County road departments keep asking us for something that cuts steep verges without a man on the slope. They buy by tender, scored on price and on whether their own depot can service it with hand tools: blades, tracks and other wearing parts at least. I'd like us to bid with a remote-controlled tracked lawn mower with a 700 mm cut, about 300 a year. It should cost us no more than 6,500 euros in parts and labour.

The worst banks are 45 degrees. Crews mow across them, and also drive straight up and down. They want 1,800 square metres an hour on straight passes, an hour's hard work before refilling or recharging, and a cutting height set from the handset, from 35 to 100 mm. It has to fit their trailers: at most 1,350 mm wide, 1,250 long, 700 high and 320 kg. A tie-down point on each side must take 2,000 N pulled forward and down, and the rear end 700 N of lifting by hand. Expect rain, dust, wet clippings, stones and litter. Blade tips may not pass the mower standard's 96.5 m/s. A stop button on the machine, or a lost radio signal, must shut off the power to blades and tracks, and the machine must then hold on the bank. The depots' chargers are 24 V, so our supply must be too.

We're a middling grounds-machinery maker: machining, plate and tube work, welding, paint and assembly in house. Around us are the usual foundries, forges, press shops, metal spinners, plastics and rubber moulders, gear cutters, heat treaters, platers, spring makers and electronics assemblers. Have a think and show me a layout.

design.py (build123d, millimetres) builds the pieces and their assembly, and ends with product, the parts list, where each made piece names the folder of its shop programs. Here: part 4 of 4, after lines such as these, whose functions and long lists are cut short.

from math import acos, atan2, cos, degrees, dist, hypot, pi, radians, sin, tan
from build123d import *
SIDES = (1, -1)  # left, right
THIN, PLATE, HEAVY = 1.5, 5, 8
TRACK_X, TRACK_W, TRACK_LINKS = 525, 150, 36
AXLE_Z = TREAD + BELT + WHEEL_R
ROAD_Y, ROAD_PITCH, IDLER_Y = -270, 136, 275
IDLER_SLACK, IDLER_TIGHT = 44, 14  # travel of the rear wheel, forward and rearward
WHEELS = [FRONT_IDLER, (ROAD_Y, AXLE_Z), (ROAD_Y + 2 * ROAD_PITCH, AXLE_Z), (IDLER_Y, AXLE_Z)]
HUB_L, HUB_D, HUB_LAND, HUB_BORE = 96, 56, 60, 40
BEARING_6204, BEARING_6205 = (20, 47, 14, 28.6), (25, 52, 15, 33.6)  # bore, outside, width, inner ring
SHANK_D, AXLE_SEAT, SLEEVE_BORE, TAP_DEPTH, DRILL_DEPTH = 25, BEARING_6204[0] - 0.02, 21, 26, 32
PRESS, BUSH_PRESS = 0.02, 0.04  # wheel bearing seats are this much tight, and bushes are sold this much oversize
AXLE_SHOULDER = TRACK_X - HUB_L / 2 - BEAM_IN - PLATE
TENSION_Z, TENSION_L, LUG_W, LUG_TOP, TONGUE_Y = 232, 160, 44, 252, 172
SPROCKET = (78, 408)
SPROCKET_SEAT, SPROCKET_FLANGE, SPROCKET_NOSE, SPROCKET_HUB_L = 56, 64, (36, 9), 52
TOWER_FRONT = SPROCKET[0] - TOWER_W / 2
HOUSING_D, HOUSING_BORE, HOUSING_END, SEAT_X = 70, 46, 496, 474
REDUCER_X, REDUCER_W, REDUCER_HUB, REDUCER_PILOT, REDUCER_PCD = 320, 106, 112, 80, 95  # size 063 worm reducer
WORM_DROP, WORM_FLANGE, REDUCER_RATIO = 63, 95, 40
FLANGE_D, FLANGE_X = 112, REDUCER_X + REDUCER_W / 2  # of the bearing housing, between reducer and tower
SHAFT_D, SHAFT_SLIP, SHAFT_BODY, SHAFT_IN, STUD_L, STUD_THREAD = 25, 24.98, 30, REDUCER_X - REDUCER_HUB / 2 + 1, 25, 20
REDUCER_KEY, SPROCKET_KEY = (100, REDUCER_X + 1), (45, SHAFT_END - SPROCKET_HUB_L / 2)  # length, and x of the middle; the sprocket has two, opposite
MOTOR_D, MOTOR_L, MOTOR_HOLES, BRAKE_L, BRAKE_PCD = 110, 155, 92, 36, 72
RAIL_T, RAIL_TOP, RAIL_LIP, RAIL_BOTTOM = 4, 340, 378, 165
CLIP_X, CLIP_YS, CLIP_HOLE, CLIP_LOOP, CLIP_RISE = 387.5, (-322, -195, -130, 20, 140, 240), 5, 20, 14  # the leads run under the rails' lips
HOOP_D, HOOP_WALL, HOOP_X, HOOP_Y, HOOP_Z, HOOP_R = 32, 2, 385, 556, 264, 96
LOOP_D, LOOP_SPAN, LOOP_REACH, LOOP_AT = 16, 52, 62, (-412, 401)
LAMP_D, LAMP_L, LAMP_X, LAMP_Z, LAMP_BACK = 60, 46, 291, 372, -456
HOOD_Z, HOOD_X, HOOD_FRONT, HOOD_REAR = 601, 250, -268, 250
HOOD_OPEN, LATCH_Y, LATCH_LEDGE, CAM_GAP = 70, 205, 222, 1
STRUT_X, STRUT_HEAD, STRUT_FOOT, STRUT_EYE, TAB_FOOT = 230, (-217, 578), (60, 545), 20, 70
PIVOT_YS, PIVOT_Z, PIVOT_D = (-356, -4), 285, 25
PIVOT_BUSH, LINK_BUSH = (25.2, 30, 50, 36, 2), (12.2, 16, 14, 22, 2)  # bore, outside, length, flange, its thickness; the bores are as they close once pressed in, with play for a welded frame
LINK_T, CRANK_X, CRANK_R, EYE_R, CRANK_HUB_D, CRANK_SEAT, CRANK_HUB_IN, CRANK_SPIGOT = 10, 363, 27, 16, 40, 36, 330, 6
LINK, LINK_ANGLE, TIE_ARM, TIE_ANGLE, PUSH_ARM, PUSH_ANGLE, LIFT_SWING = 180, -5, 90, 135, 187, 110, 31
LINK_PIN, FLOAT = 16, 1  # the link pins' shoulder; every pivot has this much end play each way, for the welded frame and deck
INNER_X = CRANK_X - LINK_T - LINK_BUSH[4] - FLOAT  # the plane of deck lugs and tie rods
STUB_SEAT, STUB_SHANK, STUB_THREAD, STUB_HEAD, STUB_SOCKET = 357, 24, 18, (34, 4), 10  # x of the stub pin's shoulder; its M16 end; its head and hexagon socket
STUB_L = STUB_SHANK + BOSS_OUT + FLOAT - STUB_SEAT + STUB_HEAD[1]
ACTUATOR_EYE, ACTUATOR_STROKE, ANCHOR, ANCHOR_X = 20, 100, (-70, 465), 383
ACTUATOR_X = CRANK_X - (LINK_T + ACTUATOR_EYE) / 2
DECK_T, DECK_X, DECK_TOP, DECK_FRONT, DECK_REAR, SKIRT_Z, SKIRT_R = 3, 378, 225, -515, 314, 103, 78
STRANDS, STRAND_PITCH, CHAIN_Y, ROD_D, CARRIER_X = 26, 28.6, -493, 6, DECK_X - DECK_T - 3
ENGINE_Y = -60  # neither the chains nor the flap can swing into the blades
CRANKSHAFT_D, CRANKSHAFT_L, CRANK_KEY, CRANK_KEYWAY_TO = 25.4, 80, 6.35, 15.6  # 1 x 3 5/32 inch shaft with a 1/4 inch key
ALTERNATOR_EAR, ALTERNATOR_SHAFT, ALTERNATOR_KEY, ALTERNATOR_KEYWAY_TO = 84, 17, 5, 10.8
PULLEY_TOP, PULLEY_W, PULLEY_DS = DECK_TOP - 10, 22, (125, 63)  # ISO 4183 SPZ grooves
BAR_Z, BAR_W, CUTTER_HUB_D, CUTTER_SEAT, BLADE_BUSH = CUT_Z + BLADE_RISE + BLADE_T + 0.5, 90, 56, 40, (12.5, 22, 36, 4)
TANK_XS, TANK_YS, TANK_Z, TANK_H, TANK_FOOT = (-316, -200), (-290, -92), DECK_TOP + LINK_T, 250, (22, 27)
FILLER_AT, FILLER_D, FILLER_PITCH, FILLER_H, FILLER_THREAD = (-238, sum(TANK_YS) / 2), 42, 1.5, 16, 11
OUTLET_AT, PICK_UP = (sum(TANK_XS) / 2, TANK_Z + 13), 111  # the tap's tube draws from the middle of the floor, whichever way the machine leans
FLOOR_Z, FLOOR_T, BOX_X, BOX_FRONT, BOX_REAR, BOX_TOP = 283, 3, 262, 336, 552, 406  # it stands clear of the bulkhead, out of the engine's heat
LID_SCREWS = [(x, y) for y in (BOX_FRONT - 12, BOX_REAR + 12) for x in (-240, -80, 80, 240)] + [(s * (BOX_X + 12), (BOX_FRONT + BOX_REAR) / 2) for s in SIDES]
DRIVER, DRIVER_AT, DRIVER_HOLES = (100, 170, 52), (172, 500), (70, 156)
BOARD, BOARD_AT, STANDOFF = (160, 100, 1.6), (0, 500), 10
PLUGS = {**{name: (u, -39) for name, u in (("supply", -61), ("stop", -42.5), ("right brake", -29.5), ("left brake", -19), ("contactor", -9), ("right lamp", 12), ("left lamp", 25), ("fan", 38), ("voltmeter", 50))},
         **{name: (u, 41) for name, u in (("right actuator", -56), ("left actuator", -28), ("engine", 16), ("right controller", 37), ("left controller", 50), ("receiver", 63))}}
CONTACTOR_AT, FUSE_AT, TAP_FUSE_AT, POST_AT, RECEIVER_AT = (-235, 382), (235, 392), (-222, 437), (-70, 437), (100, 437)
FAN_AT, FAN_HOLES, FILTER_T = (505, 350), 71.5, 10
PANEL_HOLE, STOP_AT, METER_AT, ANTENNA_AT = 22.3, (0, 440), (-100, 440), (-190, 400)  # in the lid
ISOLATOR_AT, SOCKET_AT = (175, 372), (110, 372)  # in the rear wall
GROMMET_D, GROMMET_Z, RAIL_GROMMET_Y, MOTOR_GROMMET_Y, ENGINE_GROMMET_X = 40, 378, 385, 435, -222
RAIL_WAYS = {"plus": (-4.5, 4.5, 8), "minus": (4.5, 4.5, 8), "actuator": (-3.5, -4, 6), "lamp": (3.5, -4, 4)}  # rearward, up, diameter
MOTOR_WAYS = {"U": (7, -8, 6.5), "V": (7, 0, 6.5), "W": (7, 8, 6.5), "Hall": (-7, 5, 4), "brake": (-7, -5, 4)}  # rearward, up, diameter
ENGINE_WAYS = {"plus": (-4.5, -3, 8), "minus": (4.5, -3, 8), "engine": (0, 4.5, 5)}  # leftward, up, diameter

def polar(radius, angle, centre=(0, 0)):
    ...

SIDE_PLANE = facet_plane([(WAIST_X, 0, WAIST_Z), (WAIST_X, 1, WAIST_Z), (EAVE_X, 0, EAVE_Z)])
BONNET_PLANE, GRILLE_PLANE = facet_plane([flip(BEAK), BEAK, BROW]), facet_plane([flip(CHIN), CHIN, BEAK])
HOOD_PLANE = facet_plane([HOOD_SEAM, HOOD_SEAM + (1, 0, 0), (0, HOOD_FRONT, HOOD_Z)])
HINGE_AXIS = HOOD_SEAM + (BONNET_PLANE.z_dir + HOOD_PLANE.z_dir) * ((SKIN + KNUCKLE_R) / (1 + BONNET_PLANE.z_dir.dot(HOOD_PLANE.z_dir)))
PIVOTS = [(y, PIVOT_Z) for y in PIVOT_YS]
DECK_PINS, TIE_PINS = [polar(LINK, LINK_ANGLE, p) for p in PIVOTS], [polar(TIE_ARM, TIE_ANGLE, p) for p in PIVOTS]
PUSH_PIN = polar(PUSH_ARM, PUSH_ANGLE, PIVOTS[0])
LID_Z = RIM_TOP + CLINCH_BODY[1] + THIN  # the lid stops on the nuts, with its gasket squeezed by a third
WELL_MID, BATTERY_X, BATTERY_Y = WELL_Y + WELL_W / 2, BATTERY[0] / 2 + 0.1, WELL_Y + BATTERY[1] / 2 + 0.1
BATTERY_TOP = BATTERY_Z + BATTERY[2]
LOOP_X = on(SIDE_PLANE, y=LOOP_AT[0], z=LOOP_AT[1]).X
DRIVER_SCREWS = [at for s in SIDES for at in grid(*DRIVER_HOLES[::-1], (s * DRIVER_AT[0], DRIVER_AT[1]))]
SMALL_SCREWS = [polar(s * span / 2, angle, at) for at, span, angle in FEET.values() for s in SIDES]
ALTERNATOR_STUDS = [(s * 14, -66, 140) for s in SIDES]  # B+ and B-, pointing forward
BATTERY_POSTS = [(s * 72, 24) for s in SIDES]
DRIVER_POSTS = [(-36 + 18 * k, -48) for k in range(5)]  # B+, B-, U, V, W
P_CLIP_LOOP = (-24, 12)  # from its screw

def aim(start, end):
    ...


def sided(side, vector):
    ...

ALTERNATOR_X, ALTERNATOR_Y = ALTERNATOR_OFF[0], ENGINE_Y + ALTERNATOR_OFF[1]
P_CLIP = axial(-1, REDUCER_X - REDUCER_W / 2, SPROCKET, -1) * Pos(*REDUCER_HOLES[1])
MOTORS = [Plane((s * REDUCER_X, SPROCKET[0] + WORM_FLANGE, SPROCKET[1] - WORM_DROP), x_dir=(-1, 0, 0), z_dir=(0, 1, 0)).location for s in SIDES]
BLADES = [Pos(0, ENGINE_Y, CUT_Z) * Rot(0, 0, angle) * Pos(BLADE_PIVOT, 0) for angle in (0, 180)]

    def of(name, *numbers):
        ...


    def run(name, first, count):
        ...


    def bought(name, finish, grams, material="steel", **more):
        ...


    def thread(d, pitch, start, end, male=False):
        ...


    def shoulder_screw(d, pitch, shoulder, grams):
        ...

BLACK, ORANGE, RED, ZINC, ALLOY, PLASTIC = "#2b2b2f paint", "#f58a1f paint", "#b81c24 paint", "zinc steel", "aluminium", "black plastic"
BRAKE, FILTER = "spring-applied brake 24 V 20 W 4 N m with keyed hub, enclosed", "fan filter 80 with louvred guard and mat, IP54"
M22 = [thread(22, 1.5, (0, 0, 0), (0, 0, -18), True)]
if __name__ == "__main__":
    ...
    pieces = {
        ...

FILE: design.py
        "Battery": bought("sealed lead-acid battery 12 V 20 Ah", PLASTIC, 6200, "ABS"),
        "Motor controller": bought("brushless motor controller 24 V 80 A, reversing by radio-control pulses, regenerating", ALLOY, 850, ALLOY),
        "Contactor": bought("contactor 24 V 200 A", PLASTIC, 380, "PA6"), "Main fuse": bought("battery fuse box with bolt-down fuses 175 A, 100 A and 10 A", PLASTIC, 180, "PA6"),
        "Board fuse": bought("holder with blade fuse 25 A", PLASTIC, 25, "PA6"),
        "Earth bar": bought("bus bar 250 A with five studs", PLASTIC, 160, "PA6"), "Radio receiver": bought("2.4 GHz radio receiver 5 V, SBUS, fail-safe, outside antenna", PLASTIC, 25, "ABS"),
        "Box fan": bought("fan 80 x 25, 24 V 3 W, IP55", PLASTIC, 85, "PBT"), "Filter guard": bought(FILTER, PLASTIC, 25, "ABS"), "Filter mat": bought(FILTER, "grey", 2, "foam"),
        **{f"{name} entry grommet": bought(f"split cable entry grommet 40 with strain relief, {ways}", "black rubber", 10, "rubber EPDM")
           for name, ways in (("Left", "4 leads of 4 to 8"), ("Right", "2 leads of 4 to 6"), ("Motor", "5 leads of 4 to 6.5"), ("Engine", "3 leads of 5 to 8"))},
        "Cable clip": bought("push-mount cable tie for a 5 mm hole", PLASTIC, 1, "PA6"), "P-clip": bought("rubber-lined P-clip DIN 3016 for 20", ZINC, 12),
        "Hood buffer": bought("push-in rubber buffer 14 x 29", "black rubber", 5, "rubber EPDM"), "Socket cap": bought("cap for a hexagon socket 10", PLASTIC, 1, "HDPE"),
        "Exhaust clamp": bought("lap-joint band clamp 25.4 to 28 for an exhaust", "stainless steel", 50, "stainless steel"),
        "Muffler lock washer": bought("wedge lock washer pair M8", ZINC, 2), "Shield lock washer": bought("wedge lock washer pair M6", ZINC, 1),
        "Alternator bolt": bought("cup square bolt ISO 8678 M10 x 35", ZINC, 31, threads=[thread(10, 1.5, (0, 0, -4), (0, 0, -35), True)]),
        "Emergency stop button": bought("emergency stop button 22 mm, 24 V 10 A, normally closed", "#c0281e plastic", 60, "PA6", threads=M22),
        "Voltmeter": bought("panel voltmeter 22 mm, 24 V", PLASTIC, 20, "PA6", threads=M22), "Charging socket": bought("charging socket 22 mm, 24 V 5 A, with cap", PLASTIC, 30, "PA6", threads=M22),
        "Main switch": bought("battery isolator switch 24 V 200 A", "#c0281e plastic", 130, "PA6", threads=[thread(22, 1.5, (0, 0, -THIN), (0, 0, 10 - THIN), True)]),
        "Panel nut": bought("panel nut M22 x 1.5", PLASTIC, 3, "PA6", threads=[thread(22, 1.5, (0, 0, 0), (0, 0, 6))]),
        "Antenna": bought("2.4 GHz whip antenna with M12 foot", PLASTIC, 40, "ABS", threads=[thread(12, 1.75, (0, 0, 0), (0, 0, -16), True)]),
        "Standoff": bought("hexagon standoff M3 x 10, male-female", "brass", 2, "brass", threads=[thread(3, 0.5, (0, 0, 0), (0, 0, -6), True), thread(3, 0.5, (0, 0, STANDOFF), (0, 0, STANDOFF - 7))]),
        "Pivot bush": bought("flanged bronze bush 25 x 30 x 50, bored 25.24 to close to 25.2 once pressed in", "bronze", 100, "bronze"), "Link bush": bought("flanged bronze bush 12 x 16 x 14, bored 12.24 to close to 12.2 once pressed in", "bronze", 13, "bronze"),
        "Link pin, thread lock": shoulder_screw(10, 1.5, LINK_PIN, 35), "Actuator pin, thread lock": shoulder_screw(10, 1.5, ACTUATOR_EYE, 42),
        "Strut pin, thread lock": shoulder_screw(6, 1, STRUT_EYE, 15), "Bearing circlip": bought("circlip DIN 472 52 x 2", "blackened steel", 8, "spring steel"),
        "Reducer key": bought("parallel key DIN 6885 A 8 x 7 x 100", "steel", 43), "Shaft key": bought("parallel key DIN 6885 A 8 x 7 x 45", "steel", 19),
        "Crankshaft key": bought("parallel key 1/4 inch square x 60", "steel", 19), "Axle shim": bought("shim washer 13 x 30 x 1, picked from 0.5 to 2", ZINC, 4),
        "Large washer": bought("large washer 13 x 35 x 3", ZINC, 20), "Pulley washer": bought("hardened washer DIN 6340 8.4 x 23 x 4", ZINC, 11),
        "Shaft washer": bought("hardened washer DIN 6340 13 x 35 x 5", ZINC, 32), "Cover washer": bought("large washer ISO 7093 6.4 x 18 x 1.6", ZINC, 3),
        "Cutter bolt, thread lock": bought("hexagon bolt 7/16-20 UNF x 1 1/2, grade 8", ZINC, 42, threads=[thread(11.11, 1.27, (0, 0, -9), (0, 0, -38.1), True)]),
        "Tension screw": {"bought": f"ISO4017 M12x{TENSION_L}", "finish": "blackened steel"}, "Tension weld nut": {"bought": "ISO4032 M12", "finish": BLACK},
        **{name: {"bought": size, "finish": "steel" if "bearing" in name else ZINC} for name, size in {
            "Wheel bearing 2RS inner ring": "BEARING 6204 2RS", "Wheel bearing 2RS outer ring": "BEARING 6204 2RS", "Shaft bearing 2RS inner ring": "BEARING 6205 2RS", "Shaft bearing 2RS outer ring": "BEARING 6205 2RS",
            "Clinch nut": "CLINCH M6", "Bed nut": "CLINCH M6", "Belt cover bolt, thread lock": "ISO4017 M6x12", "Axle bolt, thread lock": "ISO4017 M12x25", "Sprocket nut": "ISO7040 M12",
            "Thrust jam nut": "ISO4032 M12", "Reducer screw, thread lock": "ISO4762 M8x60", "Motor screw, thread lock": "ISO4762 M6x20", "Brake screw, thread lock": "ISO4762 M4x45", "Carrier bolt": "ISO4017 M6x16",
            "Flap bolt": "ISO4017 M6x20", "Lip nut": "ISO7040 M6", "Engine bolt, thread lock": "ISO4017 M10x25", "Muffler screw": "ISO4762 M8x20", "Shield bolt": "ISO4017 M6x12",
            "Blade bolt": "ISO4017 M12x35", "Blade nut": "ISO7040 M12", "Pulley bolt, thread lock": "ISO4017 M8x20", "Alternator nut": "ISO7040 M10",
            "Foot screw, thread lock": "ISO4762 M6x10", "Strap screw, thread lock": "ISO4762 M6x12", "Clip screw, thread lock": "ISO4762 M8x16",
            "Lamp bolt, thread lock": "ISO4017 M8x16", "Cover screw, thread lock": "ISO7380 M6x12", "Hinge screw, thread lock": "ISO7380 M5x8", "Hinge nut": "CLINCH M5",
            "Latch nut": "ISO4035 M16x1.5", "Cam screw, thread lock": "ISO7380 M5x12", "Unit screw, nylon patch": "ISO4762 M4x8", "Board screw, nylon patch": "ISO4762 M3x6", "Fan screw": "ISO4762 M4x45",
            "Filter screw": "ISO4762 M4x20", "Fan nut": "ISO10511 M4", "Antenna nut": "ISO4035 M12"}.items()},
    }

    def seats(*fits):
        """Each fit is its class, its diameter and the heights at which it is measured."""
        return {"general": "ISO 2768-mK", "features": [{"at": [0, diameter / 2, z], "size": size, "ra": 1.6} for size, diameter, *heights in fits for z in heights]}

    # Centred on the sizes as drawn, the JS and js bands give about N6 in the wheel hubs, k6 under the sprocket's bearing, and close slip fits on axles, pins and keyed seats.
    tolerances = {**dict.fromkeys(("Wheel hub", "Idler hub"), seats(("JS6", BEARING_6204[1] - PRESS, BEARING_6204[2] / 2, HUB_L - BEARING_6204[2] / 2))),
                  "Bearing housing": seats(("H7", BEARING_6205[1], SEAT_X - FLANGE_X + BEARING_6205[2] / 2), ("H7", REDUCER_PILOT, 2)),
                  "Drive shaft": seats(("js6", SHAFT_D + PRESS / 2, SEAT_X - SHAFT_IN + BEARING_6205[2] / 2), ("js7", SHAFT_SLIP, REDUCER_KEY[1] - SHAFT_IN, SPROCKET_KEY[1] - SHAFT_IN)),
                  "Sprocket hub": {**seats(("H7", SHAFT_D, SPROCKET_HUB_L / 2)), "datums": [[0, (SHAFT_D + SPROCKET_NOSE[0]) / 4, 0], [0, SHAFT_D / 2, SPROCKET_HUB_L / 2]]},  # its nose and its bore
                  "Cutter hub": seats(("JS7", CRANKSHAFT_D + 0.03, 30)),
                  "Engine pulley": seats(("JS7", CRANKSHAFT_D + 0.03, PULLEY_W / 2)), "Alternator pulley": seats(("JS7", ALTERNATOR_SHAFT + 0.03, PULLEY_W / 2)),
                  "Axle": seats(("js7", AXLE_SEAT, AXLE_SHOULDER + BEARING_6204[2] / 2)), "Pivot boss": seats(("H7", PIVOT_BUSH[1], PIVOT_BUSH[2] / 2)),
                  "Crank hub": seats(("H8", PIVOT_D, STUB_SEAT - CRANK_HUB_IN + 6)), "Stub pin": seats(("js7", SHAFT_SLIP, STUB_L / 2))}

    bodies, joints, joins, couples, loops, stops, drives = {"frame": []}, [], [], [], [], [], []
    X, Y, Z = [1, 0, 0], [0, 1, 0], [0, 0, 1]
    BACK, AHEAD, ABOVE, BELOW = Y, [0, -1, 0], Z, [0, 0, -1]

    def hinge(name, parent, copies, at, axis=X, kind="hinge", **more):
        bodies[name] = copies
        joints.append({"name": name, "type": kind, "on": parent, "moves": name, "at": list(at), "axis": list(axis), **more})

    def join(kind, first, *others):
        joins.extend([first, other, kind] for other in others)

    def step(copies, way=None, travel=60, **more):
        return {"put": [copies] if isinstance(copies, str) else copies, **({"from": list(way), "travel": travel} if way else {}), **more}

    def group(name, steps, way=None, travel=60, **more):
        return [{"group": name, "steps": steps}, step("@" + name, way, travel, **more)]

    hinge("lift", "frame", [*of("Front crank", 1, 2), *of("Crank hub", 1, 3), "Cross shaft-1", *of("Stub pin", 1, 3), *of("Socket cap", 1, 3), *of("Link bush", 1, 3), *of("Link pin, thread lock", 5, 7), *of("Actuator pin, thread lock", 1, 3)],
          (0, *PIVOTS[0]), range=[-LIFT_SWING, 0])
    # Both actuators are wired in parallel and push on the one cross shaft, each with 1500 N on an arm of 176. Their "brake" is the self-locking screw
    drives += [{"joint": "lift", "by": [f"Lift actuator case-{n}", f"Lift actuator rod-{n}"], "rated": 260, "peak": 260, "speed": 2.5, "brake": True} for n in (1, 2)]

    hinge("deck", "lift", ["Deck-1", "Engine bed-1", *run("Deck lug", 1, 4), *run("Link pin, thread lock", 1, 4), "Chain carrier-1", "Chain rod-1", *run("Chain strand", 1, STRANDS), *run("Carrier bolt", 1, 5),
                           "Rear flap-1", "Flap strip-1", *run("Flap bolt", 1, 4), *run("Lip nut", 1, 9), *of("Rear guard", 1, 2), "Belt cover-1", *run("Bed nut", 1, 8), *run("Belt cover bolt, thread lock", 1, 8),
                           *of("Tank rest", 1, 2), "Tank shell-1", "Tank wrap-1", "Filler neck-1", "Fuel cap-1", "Tank outlet-1", "Fuel tap-1", *run("Foot screw, thread lock", 1, 4),
                           "Tail pipe-1", "Exhaust clamp-1", "Engine-1", *run("Engine bolt, thread lock", 1, 4), "Muffler-1", *of("Muffler screw", 1, 2),
                           *of("Muffler lock washer", 1, 2), "Heat shield-1", *of("Shield lock washer", 1, 2), *of("Shield bolt", 1, 2), "Alternator-1", *of("Alternator bolt", 1, 2), *of("Alternator nut", 1, 2), "V-belt-1"], (0, *DECK_PINS[0]))
    hinge("cutter", "deck", ["Engine crankshaft-1", "Crankshaft key-1", "Engine pulley-1", "Cutter hub-1", "Cutter bar-1", "Cutter washer-1", "Cutter bolt, thread lock-1",
                             *of("Blade bush", 1, 2), *of("Blade bolt", 1, 2), *of("Blade nut", 1, 2)], (0, ENGINE_Y, DECK_TOP), BELOW)
    hinge("alternator", "deck", ["Alternator rotor-1", "Alternator pulley-1", "Pulley washer-1", "Pulley bolt, thread lock-1"], (ALTERNATOR_X, ALTERNATOR_Y, DECK_TOP), BELOW)
    couples.append({"follows": "alternator", "drive": "cutter", "between": ["Alternator pulley-1", "Engine pulley-1"], "belt": "V-belt-1"})
    drives.append({"joint": "cutter", "by": ["Engine-1", "Engine crankshaft-1"], "rated": 28, "peak": 32, "speed": 2600 * 6, "brake": False})
    for n, at in enumerate(BLADES, 1):
        hinge(f"blade {n}", "cutter", of("Swing blade", n), at.position, Z, holds_by="load")

    # The hood opens on its gas strut once the latch is turned.
    hinge("hood", "frame", ["Hood top-1", "Hood front-1", "Hood tab-1", *of("Hinge moving leaf", 1, 2), *run("Hinge screw, thread lock", 5, 4), *run("Hinge nut", 5, 4), "Strut pin, thread lock-1", "Latch body-1", "Latch nut-1"],
          HINGE_AXIS, range=[0, HOOD_OPEN], after={"latch": 90}, holds_by=["Gas strut tube-1", "Gas strut rod-1"])
    hinge("latch", "hood", ["Latch spindle-1", "Latch cam-1", "Cam screw, thread lock-1"], (0, LATCH_Y, HOOD_Z), Z, holds_by=["Latch body-1", "Latch spindle-1"])  # stops inside it limit it to a quarter turn
    hinge("strut", "hood", ["Gas strut tube-1"], (STRUT_X, *STRUT_HEAD))
    hinge("strut rod", "strut", ["Gas strut rod-1"], (STRUT_X, *STRUT_HEAD), (0, *polar(1, aim(STRUT_HEAD, STRUT_FOOT))), "slide")
    loops.append({"between": ["strut rod", "frame"], "at": [STRUT_X, *STRUT_FOOT], "axis": X})
    stops += [{"joint": "hood", "at": HOOD_OPEN, "between": ["Gas strut rod-1", "Gas strut tube-1"]}, {"joint": "hood", "at": 0, "between": ["Hood top-1", "Left side panel-1"]}]

    welding, running_gear, rocker, linkage, closing = [], [], [step("Cross shaft-1")], [], []
    for k, (s, side) in enumerate(zip(SIDES, ("left", "right"))):
        n, out, inward, hand = k + 1, [s, 0, 0], [-s, 0, 0], side.capitalize()
        rail, beam, cheek, panel, track = f"{hand} rail-1", f"{hand} beam-1", f"{hand} cheek-1", f"{hand} side panel-1", f"Track-{n}"
        one = lambda name: f"{name}-{n}"
        each = lambda name, count: run(name, k * count + 1, count)

        # MIG welds of the frame
        join("weld", rail, beam, *of("Cross tube", 1, 2), *each("Beam gusset", 2), one("Tower plate"), *each("Pivot boss", 2), one("Anchor plate"), one("Loop doubler"), *each("Loop rib", 2), panel, f"{hand} sill-1")
        join("weld", one("Side tube"), rail, *of("Cross tube", 1, 2), *each("Loop rib", 2))
        join("weld", beam, *each("Beam gusset", 2), *each("Tower gusset", 2), one("Tension lug"))
        join("weld", one("Tower plate"), *each("Tower gusset", 2))
        join("weld", one("Anchor plate"), one("Anchor boss"))
        join("weld", "Cross tube-1", one("Lamp post"))
        join("weld", cheek, "Nose-1", one("Nose return"), f"{hand} sill-1", panel)
        join("weld", "Nose-1", one("Nose return"))
        join("weld", panel, one("Tie-down loop"), "Bulkhead-1")
        join("weld", one("Tie-down loop"), one("Loop doubler"))
        join("snap", rail, *each("Cable clip", len(CLIP_YS)))
        join("press", panel, *each("Clinch nut", 4))
        welding += [step(one("Side tube"), inward), step(each("Loop rib", 2), inward), step(beam, out), step(each("Pivot boss", 2), out, 70), step(each("Beam gusset", 2), ABOVE),
                    *group(f"{side} tower", [step(one("Tower plate")), step(each("Tower gusset", 2), out)], ABOVE, 160), step(one("Tension lug"), ABOVE),
                    *group(f"{side} anchor", [step(one("Anchor plate")), step(one("Anchor boss"), inward)], ABOVE), step(one("Lamp post"), ABOVE)]

        # Sprocket drive: 3.8 N m at 59 A, and 5.1 at the controller's 80 A, x 40 at an efficiency of 0.74
        hinge(f"{side} sprocket", "frame", [one("Sprocket"), one("Sprocket hub"), one("Drive shaft"), one("Reducer key"), *each("Shaft key", 2), one("Shaft bearing 2RS inner ring"), one("Reducer wheel"),
                                            one("Sprocket nut"), one("Shaft washer")], (s * TRACK_X, *SPROCKET))
        hinge(f"{side} motor", "frame", [one("Drive motor rotor"), one("Reducer worm"), one("Brake disc")], MOTORS[k].position, Y)
        couples.append({"follows": f"{side} motor", "drive": f"{side} sprocket", "ratio": REDUCER_RATIO, "between": [one("Reducer worm"), one("Reducer wheel")], "unit": True})
        drives.append({"joint": f"{side} sprocket", "by": [one("Drive motor stator"), one("Drive motor rotor")], "rated": 112, "peak": 150, "speed": 3000 * 6 / REDUCER_RATIO, "brake": True})
        join("weld", one("Sprocket"), one("Sprocket hub"))
        join("glue", one("Headlamp"), one("Headlamp lens"))
        join("press", one("Drive shaft"), one("Shaft bearing 2RS inner ring"))
        join("snap", one("Bearing housing"), one("Bearing circlip"))

        # With the rear axle's bolts slackened, the screw on the beam pushes the fork, whose nose bears under the beam's top; the bolts then clamp the axle in its slots.
        rear = 4 * k + 4
        hinge(f"{side} tensioner", "frame", [one("Idler fork"), one("Fork tongue"), one("Tension weld nut"), *of("Axle", rear), *of("Bearing spacer", rear), *of("Axle collar", rear), *of("Axle shim", 6 * k + 4),
                                             *run("Wheel bearing 2RS inner ring", 2 * rear - 1, 2), *run("Large washer", 12 * k + 7, 2), *run("Axle bolt, thread lock", 12 * k + 7, 2)],
              (s * TRACK_X, IDLER_Y, AXLE_Z), Y, "slide", range=[-IDLER_SLACK, IDLER_TIGHT])
        hinge(f"{side} tension screw", "frame", [one("Tension screw"), *each("Thrust jam nut", 2)], (s * TRACK_X, TOWER_FRONT, TENSION_Z), AHEAD, range=[-IDLER_SLACK * 360 / 1.75, IDLER_TIGHT * 360 / 1.75])
        couples.append({"follows": f"{side} tensioner", "drive": f"{side} tension screw", "ratio": 1.75 / 360, "between": [one("Tension weld nut"), one("Tension screw")]})
        stops += [{"joint": f"{side} tensioner", "at": end, "between": [f"Axle bolt, thread lock-{12 * k + 7}", beam]} for end in (-IDLER_SLACK, IDLER_TIGHT)]
        join("weld", one("Fork tongue"), one("Idler fork"), one("Tension weld nut"))

        running_gear += [step(each("Cable clip", len(CLIP_YS)), path=[[0, 0, -8], [-s * 250, 0, 0], [0, 0, -400]]), step(each("Pivot bush", 2), inward, 60)]
        join("press", f"Pivot boss-{2 * k + 1}", f"Pivot bush-{2 * k + 1}")
        join("press", f"Pivot boss-{2 * k + 2}", f"Pivot bush-{2 * k + 2}")
        for i, wheel in enumerate(("front idler", "front wheel", "middle wheel", "rear wheel")):
            w, name = 4 * k + i + 1, f"{side} {wheel}"
            nave, rims = (f"Wheel hub-{3 * k + i}", run("Wheel dish", 6 * k + 2 * i - 1, 2)) if i else (one("Idler hub"), [one("Idler disc")])
            inner, outer = run("Wheel bearing 2RS inner ring", 2 * w - 1, 2), run("Wheel bearing 2RS outer ring", 2 * w - 1, 2)
            hinge(name, f"{side} tensioner" if w == rear else "frame", [nave, *rims, *outer], (s * TRACK_X, *WHEELS[i]))
            couples.append({"follows": name, "drive": f"{side} sprocket", "between": [rims[-1], one("Sprocket")], "belt": track})
            join("weld", nave, *rims)
            join("weld", *rims)
            join("press", nave, *outer)
            steps = [step(nave), *[step(rim, out, 110) for rim in rims], step([inner[0], outer[0]], inward, 20), step(f"Bearing spacer-{w}", out, 90),
                     step([inner[1], outer[1]], out, 20), step(f"Axle-{w}", inward, 115), step(f"Axle collar-{w}", out, 20)]
            if w == rear:
                fork = [step(one("Idler fork")), step(one("Fork tongue"), ABOVE), step(one("Tension weld nut"), AHEAD)]
                steps = [*steps[:-2], *group(f"{side} fork", fork, ABOVE, 200), step(f"Axle-{w}", inward, 170), steps[-1]]
            running_gear += [*group(name, steps, (AHEAD, BELOW, BELOW, BACK)[i], 330), step(f"Axle shim-{6 * k + i + 1}", BELOW, 80)]
            for end, way in enumerate((out, inward), 12 * k + 2 * i + 1):
                running_gear += [step(f"Large washer-{end}", way, 10), step(f"Axle bolt, thread lock-{end}", way, 35)]
        running_gear += [step(each("Tie bar", 2), BELOW, 80), step(run("Axle shim", 6 * k + 5, 2), BELOW, 80)]
        for end, way in enumerate((out, inward), 12 * k + 9):
            running_gear += [step(of("Large washer", end, end + 2), way, 10), step(of("Axle bolt, thread lock", end, end + 2), way, 35)]
        shaft = [step(one("Drive shaft")), step([one("Shaft bearing 2RS inner ring"), one("Shaft bearing 2RS outer ring")], out, 100),
                 step([one("Reducer key"), f"Shaft key-{2 * n - 1}"], ABOVE, 15), step(f"Shaft key-{2 * n}", BELOW, 15)]
        running_gear += [*(step(jam_nut, out, 60) for jam_nut in each("Thrust jam nut", 2)), step(one("Tension screw"), AHEAD, TENSION_L),
                         *group(f"{side} cartridge", [step(one("Bearing housing")), *group(f"{side} shaft", shaft, out, 240), step(one("Bearing circlip"), out, 90)], path=[[-s * 230, 0, 0], [0, 0, -450]]),
                         step([one("Reducer case"), one("Reducer wheel"), one("Reducer worm")], inward, 150), step(each("Reducer screw, thread lock", 4), out, 65),
                         *group(f"{side} brake motor", [step([one("Drive motor stator"), one("Drive motor rotor")]), step([one("Motor brake"), one("Brake disc")], BACK), step(each("Brake screw, thread lock", 3), BACK)], BACK, 200),
                         step(each("Motor screw, thread lock", 4), BACK, 25),
                         *group(f"{side} sprocket wheel", [step(one("Sprocket hub")), step(one("Sprocket"), out)], out, 90), step(one("Shaft washer"), out, 30), step(one("Sprocket nut"), out, 25)]

        # Lift linkage of this side
        hinge(f"{side} rear crank", "frame", [one("Rear crank"), f"Crank hub-{2 * n}", f"Stub pin-{2 * n}", f"Socket cap-{2 * n}", f"Link bush-{2 * n}", f"Link pin, thread lock-{4 + 2 * n}"], (s * CRANK_X, *PIVOTS[1]))
        hinge(f"{side} tie rod", "lift", [one("Tie rod"), *run("Link bush", 5 + 2 * k, 2)], (s * INNER_X, *TIE_PINS[0]))
        hinge(f"{side} actuator", "frame", [one("Lift actuator case")], (s * ACTUATOR_X, *ANCHOR))
        hinge(f"{side} lift rod", f"{side} actuator", [one("Lift actuator rod")], (s * ACTUATOR_X, *ANCHOR), (0, *polar(1, aim(ANCHOR, PUSH_PIN))), "slide", range=[-ACTUATOR_STROKE, 0])
        loops += [{"between": [f"{side} rear crank", "deck"], "at": [s * CRANK_X, *DECK_PINS[1]], "axis": X}, {"between": [f"{side} tie rod", f"{side} rear crank"], "at": [s * INNER_X, *TIE_PINS[1]], "axis": X},
                  {"between": [f"{side} lift rod", "lift"], "at": [s * ACTUATOR_X, *PUSH_PIN], "axis": X}]
        stops += [{"joint": f"{side} lift rod", "at": end, "between": [one("Lift actuator rod"), one("Lift actuator case")]} for end in (-ACTUATOR_STROKE, 0)]
        for j, lever in enumerate((one("Front crank"), one("Rear crank")), 2 * k + 1):
            join("weld", lever, f"Crank hub-{j}")
            join("press", lever, f"Link bush-{j}")
            join("press", one("Tie rod"), f"Link bush-{j + 4}")
            join("press", f"Stub pin-{j}", f"Socket cap-{j}")
        join("weld", "Cross shaft-1", f"Crank hub-{2 * n - 1}")
        cranks = [[step(f"Crank hub-{j}", out), step(lever, out), step(f"Link bush-{j}", inward, 20)] for j, lever in enumerate((one("Front crank"), one("Rear crank")), 2 * k + 1)]
        rocker += cranks[0]
        linkage += [*group(f"{side} crank", [step(f"Crank hub-{2 * n}"), *cranks[1][1:]], out), step(run("Link pin, thread lock", 2 * k + 1, 2), out, 35),
                    *group(f"{side} rod", [step(one("Tie rod")), step(run("Link bush", 5 + 2 * k, 2), out, 20)], inward, 40), step(run("Link pin, thread lock", 5 + 2 * k, 2), inward, 40)]
        hatch = [[-s * 220, 0, 0], [0, 130, 0], [0, 0, 220]]  # the way in through the open hood
        running_gear += [step([one("Lift actuator case"), one("Lift actuator rod")], path=hatch), step(f"Actuator pin, thread lock-{2 * n}", path=hatch),
                         step([one("Headlamp"), one("Headlamp lens")], AHEAD, 80), step(one("Lamp bolt, thread lock"), path=[[0, 20, 0], *hatch])]
        closing += [step(each("Stub pin", 2), out, 100), step(each("Socket cap", 2), out, 10), step(f"Actuator pin, thread lock-{2 * n - 1}", path=hatch)]

    join("weld", "Cross tube-2", "Rear hoop-1", "Bulkhead-1")
    join("weld", "Box floor-1", "Cross tube-2", "Rear hoop-1", "Box wall-1", "Box front-1", "Battery well-1", *of("Well side", 1, 2))
    join("weld", "Battery well-1", *of("Well side", 1, 2))
    join("weld", "Box wall-1", "Box front-1", "Box rim-1")
    join("weld", "Box front-1", "Box rim-1")
    join("weld", "Left side panel-1", "Frame tab-1")
    join("press", "Box rim-1", *run("Clinch nut", 9, 10))
    join("press", "Box floor-1", *run("Clinch nut", 19, 2))
    join("press", "Engine bed-1", *run("Bed nut", 1, 8))
    join("weld", "Deck-1", "Engine bed-1", *of("Rear guard", 1, 2), *of("Tank rest", 1, 2), *run("Deck lug", 1, 4))
    join("linked", "Chain rod-1", *run("Chain strand", 1, STRANDS))
    join("weld", "Chain carrier-1", "Chain rod-1", *run("Carrier bolt", 1, 5))  # tacked; the rod once the strands are threaded on
    join("press", "Nose-1", *run("Hinge nut", 1, 4))
    join("press", "Hood front-1", *run("Hinge nut", 5, 4))
    join("glue", "Battery strap-1", *of("Battery cushion", 1, 2))
    join("glue", "Battery well-1", "Battery pad-1", *of("Battery cushion", 3, 4))
    join("glue", "Well side-1", *of("Battery cushion", 5, 6))
    join("glue", "Box rim-1", "Lid gasket-1")
    join("weld", "Cutter hub-1", "Cutter bar-1")
    join("clamp", "Exhaust clamp-1", "Tail pipe-1", "Muffler-1")
    join("weld", "Tank shell-1", "Tank wrap-1", "Filler neck-1")
    join("weld", "Tank wrap-1", "Tank outlet-1")
    join("weld", "Hood top-1", "Hood front-1", "Hood tab-1")
    join("snap", "Bulkhead-1", "Engine entry grommet-1", *of("Hood buffer", 1, 2))
    join("snap", "Box front-1", "Engine entry grommet-2")
    join("snap", "Box wall-1", "Left entry grommet-1", "Right entry grommet-1", *of("Motor entry grommet", 1, 2))
    LEFT, RIGHT = X, [-1, 0, 0]
    BONNET_UP, HOOD_UP, WALL_OUT = BONNET_PLANE.z_dir, HOOD_PLANE.z_dir, SIDE_PLANE.z_dir

    # Each weldment is coated before anything is screwed, snapped or glued to it.
    order = [
        step("Left rail-1"), step(of("Cross tube", 1, 2), RIGHT), step("Right rail-1", RIGHT), step("Rear hoop-1", BACK), *welding,
        step("Bulkhead-1", ABOVE),
        *group("floor", [step("Box floor-1"), step(run("Clinch nut", 19, 2), BELOW, 10), step("Battery well-1", BELOW), step(of("Well side", 1, 2), BELOW, 180)], ABOVE, 320),
        step("Box wall-1", ABOVE), step("Box front-1", ABOVE, 130), *group("rim", [step("Box rim-1"), step(run("Clinch nut", 9, 10), ABOVE, 10)], ABOVE),
        *[move for k, (s, hand) in enumerate(zip(SIDES, ("Left", "Right"))) for move in group(f"{hand.lower()} wall", [
            step(f"{hand} side panel-1"), step(run("Clinch nut", 4 * k + 1, 2), -sided(s, WALL_OUT), 10), step(run("Clinch nut", 4 * k + 3, 2), BELOW, 10),
            step(f"Tie-down loop-{k + 1}", (s, 0, 0), 40), step(f"Loop doubler-{k + 1}", (-s, 0, 0), 20), *[step("Frame tab-1", BELOW)] * (s > 0)], ABOVE, 300)],
        step(["Left cheek-1", "Right cheek-1"], AHEAD, 250), *group("nose", [step("Nose-1"), step(run("Hinge nut", 1, 4), -BONNET_UP, 10)], AHEAD, 200), step("Nose return-1", (2, -1, 0)), step("Nose return-2", (-2, -1, 0)), step(["Left sill-1", "Right sill-1"], AHEAD, 80),
        step(of("Hood buffer", 1, 2), ABOVE, 10), *running_gear, step("P-clip-1", LEFT, 30), step("Clip screw, thread lock-1", LEFT, 25),
        # The deck is built up on the bench with its linkage, tank, engine and cutter, and the frame is lowered over it.
        *group("mowing deck", [
            step("Deck-1"), *group("bed", [step("Engine bed-1"), step(run("Bed nut", 1, 8), ABOVE, 10)], BELOW, 130), step(of("Rear guard", 1, 2), BELOW, 130), step([*run("Deck lug", 1, 4), *of("Tank rest", 1, 2)], ABOVE),
            *group("chain curtain", [step("Chain carrier-1"), step(run("Carrier bolt", 1, 5), BACK, 20), step(run("Chain strand", 1, STRANDS), BELOW, 20), step("Chain rod-1", LEFT, 2 * DECK_X)], path=[[0, 20, 0], [0, 0, -130]]),
            step(run("Lip nut", 1, 5), AHEAD, 15), step("Rear flap-1", BACK), step("Flap strip-1", BACK), step(run("Flap bolt", 1, 4), BACK, 25), step(run("Lip nut", 6, 4), AHEAD, 15),
            *group("rocker", rocker, ABOVE), *linkage,
            *group("tank", [step("Tank shell-1"), step("Filler neck-1", ABOVE), step("Tank wrap-1", LEFT, 130), step("Tank outlet-1", BACK), step("Fuel tap-1", BACK, 130), step("Fuel cap-1", ABOVE)], ABOVE, 250),
            step(run("Foot screw, thread lock", 1, 4), ABOVE, 15),
            *group("power unit", [step(["Engine-1", "Engine crankshaft-1"]), step("Muffler-1", LEFT), step(of("Muffler lock washer", 1, 2), LEFT, 25), step(of("Muffler screw", 1, 2), LEFT, 25),
                                  step("Heat shield-1", LEFT, 110), step(of("Shield lock washer", 1, 2), ABOVE, 15), step(of("Shield bolt", 1, 2), ABOVE, 15), step("Crankshaft key-1", LEFT, 10)], ABOVE, 380),
            step(run("Engine bolt, thread lock", 1, 4), BELOW, 80), step("Engine pulley-1", BELOW, 110),
            *group("generator", [step(["Alternator-1", "Alternator rotor-1"]), step("Alternator pulley-1", BELOW, 30), step("Pulley washer-1", BELOW, 10), step("Pulley bolt, thread lock-1", BELOW, 25)], ABOVE, 380),
            step(of("Alternator bolt", 1, 2), BELOW, 80), step(of("Alternator nut", 1, 2), ABOVE, 25),
            step("V-belt-1", in_place="wound"),  # laid over both pulleys from below, with the alternator slid in
            step("Belt cover-1", BELOW, 90), step(run("Belt cover bolt, thread lock", 1, 8), BELOW, 20),
            *group("cutter", [step("Cutter hub-1"), step("Cutter bar-1", BELOW), step(of("Swing blade", 1, 2), BELOW), step(of("Blade bush", 1, 2), BELOW, 20), step(of("Blade bolt", 1, 2), BELOW, 40),
                              step(of("Blade nut", 1, 2), ABOVE, 25)], BELOW, 140),
            step("Cutter washer-1", BELOW, 25), step("Cutter bolt, thread lock-1", BELOW, 50)], BELOW, 570),
        *closing,
        step(of("Track", 1, 2), in_place="wound"),  # levered over the wheels with the tensioners slack
        step(["Battery pad-1", *run("Battery cushion", 3, 4)], ABOVE, 320), step("Battery-1", ABOVE, 320), step("Battery-2", ABOVE, 320),
        *group("hold-down", [step("Battery strap-1"), step(of("Battery cushion", 1, 2), BELOW)], ABOVE, 150), step(of("Strap screw, thread lock", 1, 2), ABOVE, 15),
        step([*of("Motor controller", 1, 2), "Contactor-1", "Main fuse-1", "Board fuse-1", "Earth bar-1", "Radio receiver-1"], ABOVE, 150), step(run("Unit screw, nylon patch", 1, len(DRIVER_SCREWS + SMALL_SCREWS)), ABOVE, 15),
        step(run("Standoff", 1, 6), ABOVE, 15), step("Control board-1", ABOVE, 150), step(run("Board screw, nylon patch", 1, 6), ABOVE, 10),
        step("Main switch-1", path=[[0, -30, 0], [0, 0, 120]]), step("Panel nut-4", BACK, 30), step("Charging socket-1", BACK, 35), step("Panel nut-3", path=[[0, -35, 0], [0, 0, 120]]),
        step(["Filter guard-1", "Filter mat-1"], LEFT, 40), step(run("Filter screw", 1, 4), LEFT, 25), step(run("Fan nut", 1, 4), RIGHT, 12),
        step("Box fan-1", RIGHT, 40), step(["Filter guard-2", "Filter mat-2"], RIGHT, 40), step(run("Fan screw", 1, 4), RIGHT, 50), step(run("Fan nut", 5, 4), LEFT, 12),
        step(["Left entry grommet-1", "Motor entry grommet-1"], LEFT, 8), step(["Right entry grommet-1", "Motor entry grommet-2"], RIGHT, 8), step(of("Engine entry grommet", 1, 2), AHEAD, 15),
        step("Lid gasket-1", ABOVE, 20),
        *group("switch panel", [step("Box lid-1"), step(["Emergency stop button-1", "Voltmeter-1", "Antenna-1"], ABOVE), step([*of("Panel nut", 1, 2), "Antenna nut-1"], BELOW)], ABOVE, 100),
        step(run("Cover screw, thread lock", 9, len(LID_SCREWS)), ABOVE, 15),
        *group("exhaust", [step("Tail pipe-1"), step("Exhaust clamp-1", AHEAD, 30)], BACK, 120),
        *group("hood", [step("Hood top-1"), *group("hood nose", [step("Hood front-1"), step(run("Hinge nut", 5, 4), -HOOD_UP, 10)], AHEAD), step("Hood tab-1", BELOW),
                        step(["Latch body-1", "Latch spindle-1"], ABOVE), step("Latch nut-1", BELOW), step([*of("Hinge fixed leaf", 1, 2), *of("Hinge moving leaf", 1, 2)], HOOD_UP, 20),
                        step(run("Hinge screw, thread lock", 5, 4), HOOD_UP, 15), step(["Gas strut tube-1", "Gas strut rod-1"], BELOW), step("Strut pin, thread lock-1", RIGHT, 35)], ABOVE, 100),
        step(run("Hinge screw, thread lock", 1, 4), BONNET_UP, 15),
        step("Strut pin, thread lock-2", path=[[-35, 0, 0], [0, -70, -25], [350, 0, 0]]),
        *[step(copy, path=[[0, 0, -35], [-200, 0, 0], [0, -70, 0], [-230, 0, 0], [0, 0, 80]]) for copy in ("Latch cam-1", "Cam screw, thread lock-1")],
        *[move for k, (s, hand) in enumerate(zip(SIDES, ("Left", "Right"))) for move in (
            step(f"{hand} cover-1", ABOVE, 170), step(run("Cover washer", 2 * k + 1, 2), sided(s, WALL_OUT), 5),
            step(run("Cover screw, thread lock", 4 * k + 1, 2), sided(s, WALL_OUT), 15), step(run("Cover screw, thread lock", 4 * k + 3, 2), ABOVE, 15))],
    ]

    # Rails. Two 12 V 20 Ah batteries in series and the 28 V 70 A alternator give 24 to 28 V; the drives take 127 A at their rating and 169 A at their peak.
    #   Battery plus > fuse box: 100 A to the alternator (16 mm2), 10 A to the charging socket, and 175 A (25 mm2) > main switch > contactor's input > 25 A board fuse > control board.
    #   Contactor's output > both motor controllers (16 mm2, 80 A peak each) and the starter.
    #   Each controller > three 10 mm2 phase leads; a Hall cable comes back, a command cable goes from the board.
    #   Stop button > the board's safe rail, 3 A: contactor coil and both brakes (MOSFETs), the coils of the relays for lift, starter solenoid and magneto, and the MOSFET in the lift's return.
    #   Board 24 V: lift actuators 3 A each (two 30 A relays; five cores, with the potentiometer), starter solenoid 4 A (a third), lamps and fan (MOSFETs), voltmeter.
    #   Board 5 V 0.5 A: controller chip, radio receiver, potentiometers; the low-oil switch comes in by the engine's harness.
    cables = []

    def cable(d, colour, fixed, moving=(), body="deck"):
        """A lead round corners on the frame, and on from there in a free bight to corners on a moving body."""
        through = []
        for carrier, corners in (("frame", [Vector(c) for c in fixed]), (body, [Vector(c) for c in moving])):
            ways = [(b - a).normalized() for a, b in zip(corners, corners[1:])]
            backs = [0] + [3.3 * d * tan(radians(a.get_angle(b) / 2)) for a, b in zip(ways, ways[1:])] + [0]
            for k, way in enumerate(ways):
                through += [[carrier, list(at), list(way)] for at in (corners[k] + way * backs[k], corners[k + 1] - way * backs[k + 1])]
        cables.append({"d": d, "finish": f"{colour} rubber", "through": through})

    def rise(at, foot, height):
        """A lead's first two corners, straight up or down from a terminal; reversed, its last two."""
        return [(*at, foot), (*at, height)]

    def plug(name, height, shift=0):
        return rise((BOARD_AT[0] + PLUGS[name][0] + shift, BOARD_AT[1] + PLUGS[name][1]), FLOOR_Z + STANDOFF + BOARD[2], height)

    def stud(centre, du, dv, top, height):
        return rise((centre[0] + du, centre[1] + dv), FLOOR_Z + top, height)

    def driver(s, u, v, top, height):
        return stud((s * DRIVER_AT[0], DRIVER_AT[1]), -s * v, s * u, top, height)

    def post(s, k, height):
        """The last two corners of a lead that comes down on a controller's post."""
        return driver(s, *DRIVER_POSTS[k], DRIVER[2] - 6, height)[::-1]

    def earth(k, height):
        return stud(POST_AT, 20 * k - 40, 0, 28, height)

    def motor_way(s, lead, *xs):
        """Corners in line with a lead's way through the box's wall."""
        return [(s * x, MOTOR_GROMMET_Y + MOTOR_WAYS[lead][0], GROMMET_Z + MOTOR_WAYS[lead][1]) for x in xs]

    def rail_way(s, lead, x, end):
        """From x inside the box out through its wall, and forward through the clips under the rail's lip."""
        u, v, _ = RAIL_WAYS[lead]
        out, y, z = s * (CLIP_X + u), RAIL_GROMMET_Y + u, RAIL_TOP - RAIL_T - CLIP_RISE + v
        return [(s * x, y, GROMMET_Z + v), (s * 300, y, GROMMET_Z + v), (out, y, z + 30), (out, 300, z), (out, end, z)]

    def engine_way(lead, y):
        """From y inside the box through its front and the bulkhead, and through the P-clip on the right reducer."""
        u, v, _ = ENGINE_WAYS[lead]
        clip = (P_CLIP * Pos(P_CLIP_LOOP[0], 0, P_CLIP_LOOP[1])).position
        return [(ENGINE_GROMMET_X + u, at, GROMMET_Z + v) for at in (y, 200)] + [clip + (u, dy, v) for dy in (40, -12)]

    POLE_X, POLE_Y, POLE_Z = BATTERY_X + BATTERY_POSTS[0][0], BATTERY_Y + BATTERY_POSTS[0][1], BATTERY_TOP + 6
    FED, SWITCHED = [Vector(ISOLATOR_AT[0] + s * 13, BOX_REAR - 40, ISOLATOR_AT[1]) for s in SIDES]
    INPUT, OUTPUT = [Vector(CONTACTOR_AT[0] + 8, CONTACTOR_AT[1] + s * 16, FLOOR_Z + 56) for s in SIDES]
    CHARGER = Vector(SOCKET_AT[0], BOX_REAR + THIN - 26, SOCKET_AT[1])
    cable(10, "black", [(s * (BATTERY_X - BATTERY_POSTS[0][0] - 7), POLE_Y, POLE_Z - 0.5) for s in SIDES])
    cable(10, "red", [*rise((POLE_X, POLE_Y), POLE_Z, 316), (FUSE_AT[0] - 16, FUSE_AT[1] + 12, 316)])
    cable(10, "red", [*stud(FUSE_AT, 12, 28, 34, 352), (FED.X - 10, 428, 352), FED - (0, 32, 0), FED])
    cable(10, "red", [SWITCHED, SWITCHED - (0, 50, 0), (SWITCHED.X, INPUT.Y, INPUT.Z), INPUT + (4, 0, 0)])
    cable(10, "black", [*rise((-POLE_X, POLE_Y), POLE_Z, 323), (POST_AT[0] - 43.5, POST_AT[1] - 2, 311)])
    cable(8, "red", [OUTPUT + (4, 0, 0), (200, OUTPUT.Y, OUTPUT.Z), (200, 425, 338), Vector(post(1, 0, 0)[1]) + (-3, -5, -2)])
    cable(8, "red", [OUTPUT + (3, 3, 3), (-166, 392, 357), (-166, post(-1, 0, 0)[0][1], 357), *post(-1, 0, 357)])
    cable(8, "black", earth(1, 368) + post(-1, 1, 368))
    cable(8, "black", earth(4, 342) + post(1, 1, 358))
    cable(4, "red", [INPUT + (-2, 3.5, 0), *stud(TAP_FUSE_AT, -15, 0, 28, INPUT.Z)[::-1]])
    cable(4, "red", [*stud(TAP_FUSE_AT, 15, 0, 28, 326), (-170, 445, 326), (-82, 445, 326), *plug("supply", 326, -2.5)[::-1]])
    cable(4, "black", [(POST_AT[0] + 37, POST_AT[1] + 3, 309), *plug("supply", 322, 2.5)[::-1]])
    cable(4, "black", [*plug("contactor", 358), (-30, 412, 356), (-200, 412, 366), *stud(CONTACTOR_AT, -12, 0, 62, 366)[::-1]])
    cable(3, "red", [CHARGER + (4, 0, 0), CHARGER + (4, -25, 0), (125, 352, 360), *stud(FUSE_AT, 12, -28, 34, 352)[::-1]])
    cable(3, "black", [CHARGER - (4, 0, 0), CHARGER - (4, 25, 0), (50, 428, 320), (POST_AT[0] + 44, POST_AT[1], 307)])
    cable(3, "black", plug("receiver", 328) + stud(RECEIVER_AT, -12, 0, 26, 328)[::-1])
    # The three leads to the lid lie in loops, so that it lifts clear before they are unplugged.
    cable(4, "black", [*plug("stop", 350), (-70, 514, 350), (-5, 514, 352), *rise(STOP_AT, LID_Z - 45, 354)[::-1]])
    cable(3, "black", [*plug("voltmeter", 365), (50, 350, 365), (-110, 350, 363), *rise(METER_AT, LID_Z - 38, 364)[::-1]])
    cable(3, "black", [*rise(ANTENNA_AT, LID_Z - 16, 386), (-150, 345, 386), (100, 345, 386), *stud(RECEIVER_AT, 12, 0, 26, 365)[::-1]])
    cable(3, "black", [*plug("fan", 344), (-30, 509, 344), (-190, 509, 344), (-BOX_X - THIN, 509, FAN_AT[1])])
    for s, side in zip(SIDES, ("left", "right")):
        box_y = SPROCKET[0] + WORM_FLANGE + MOTOR_L - 10
        for k, (number, phase) in enumerate(zip((2, 3, 4)[::s], "UVW")):
            way = motor_way(s, phase, 242, REDUCER_X + 12 * k - 6)
            cable(6.5, "orange", [*post(s, number, way[0][2])[::-1], *way, (way[1][0], 385, 404), (way[1][0], box_y, 404)])
        cable(4, "grey", [*driver(s, -s * 20, 65, DRIVER[2] - 4, 383), *motor_way(s, "Hall", 215, 302), (s * 302, 395, 404), (s * 302, box_y, 404)])
        way = motor_way(s, "brake", 225, 300)
        cable(4, "black", [*plug(f"{side} brake", 378), *[(0, 470, 378)] * (s > 0), (s * 60, 468, 378), *way, (*way[1][:2], 345), (way[1][0], box_y + 10 + BRAKE_L, 345)])
        cable(3, "grey", [*plug(f"{side} controller", 352), (s * 40 + 35, 522, 352), *driver(s, s * 20, 65, DRIVER[2] - 4, 352)[::-1]])
        cable(6, "black", [*plug(f"{side} actuator", 392), (s * 130, 430, 392), (s * 195, 405, 368), *rail_way(s, "actuator", 246, -225), *rise((s * 373, -270), 318, 470)],
              [(s * ACTUATOR_X, ANCHOR[0] - dy, 505) for dy in (160, 143)], f"{side} actuator")
        cable(4, "black", [*plug(f"{side} lamp", 401), (s * 105, 460, 401), (s * 140, 436, 401), (s * 200, 414, 370), *rail_way(s, "lamp", 246, -425), (s * (LAMP_X + LAMP_D / 2), LAMP_BACK - 6, LAMP_Z)])
    # The alternator's leads cross from the rail to its front, far from the exhaust; there the deck's travel hardly changes their span.
    for (lead, colour, turn), start, (u, v, w) in zip((("plus", "red", -225), ("minus", "black", -236)), (stud(FUSE_AT, -12, -11.5, 34, 0)[:1], earth(3, 382)), ALTERNATOR_STUDS):
        way = rail_way(1, lead, 223 if lead == "plus" else 150, turn)
        cable(8, colour, [*start, *way, (335, turn, way[-1][2])], [(ALTERNATOR_X + u, ALTERNATOR_Y + v - dy, DECK_TOP + w) for dy in (8, 0)])
    # Starter lead, engine earth and engine harness arch from the P-clip to the engine's cool side; the arches open as the deck goes down.
    cable(8, "red", [OUTPUT + (0.5, 0, 6), *engine_way("plus", OUTPUT.Y)], [(-215, ENGINE_Y + 5, 440), (-190, ENGINE_Y - 5, 445), (-171, ENGINE_Y, 396)])
    cable(8, "black", [*earth(2, 375), (POST_AT[0], 364, 375), *engine_way("minus", 364)], [(-220, ENGINE_Y + 20, 425), (-195, ENGINE_Y, 440), (-177, ENGINE_Y - 44, 310)])
    cable(5, "grey", [*plug("engine", 406), (-170, 440, 406), *engine_way("engine", 375)], [(-190, ENGINE_Y + 40, 420), (-175, ENGINE_Y + 30, 415), (-168, ENGINE_Y + 10, 386)])
    # No cable but the NBR fuel hose, with a spring clip at each end
    cable(8, "black", [], [(OUTLET_AT[0], TANK_YS[1] + 46, OUTLET_AT[1]), (OUTLET_AT[0], 40, OUTLET_AT[1]), (-195, ENGINE_Y + 192, 309), (-155, ENGINE_Y + 223, 309)])

    product = {
        "name": "Remote-controlled tracked lawn mower",
        "yearly": 300,
        "pieces": pieces, "bodies": bodies, "joins": joins, "joints": joints, "stops": stops, "loops": loops, "couples": couples, "drives": drives, "cables": cables, "order": order, "tolerances": tolerances,
        "bends": [[buffer, "Hood top-1"] for buffer in of("Hood buffer", 1, 2)],
        "tools": [{"on": "Cutter bar-1", "at": [0, ENGINE_Y, BAR_Z], "payload_kg": 0}],
        "show": [{"light": True, "seconds": 0.3}, {"move": {"lift": -24, "cutter": 720}, "seconds": 1.3},
                 {"move": {"left sprocket": 720, "right sprocket": 720, "cutter": 2520}, "seconds": 2, "steady": True},
                 {"move": {"left sprocket": 1080, "right sprocket": 360, "cutter": 3600}, "seconds": 1.2, "steady": True},
                 {"move": {"lift": 0, "cutter": 4320}, "seconds": 1.3}],
        "spec": {"size": [1200, 1100, 605], "grams": 275000, "volts": 24, "use": "vehicle, outdoor", "rpm": 2600,
                 "loads": [{"joint": "left sprocket", "newton_metres": 150}, {"joint": "cutter", "newton_metres": 32}, {"on": "Rear hoop-1", "newtons": 700, "way": ABOVE, "at": [0, HOOP_Y, HOOP_Z]},
                           {"on": "Tie-down loop-1", "newtons": 2000, "way": [0, -1, -1], "at": [LOOP_X + LOOP_REACH - LOOP_D / 2, *LOOP_AT]}],
                 "flows": [{"of": "petrol", "bar": 0.02, "in": [*FILLER_AT, TANK_Z + TANK_H + 8], "out": [OUTLET_AT[0], TANK_YS[1] + 44, OUTLET_AT[1]], "bore": 3.5}]},
    }
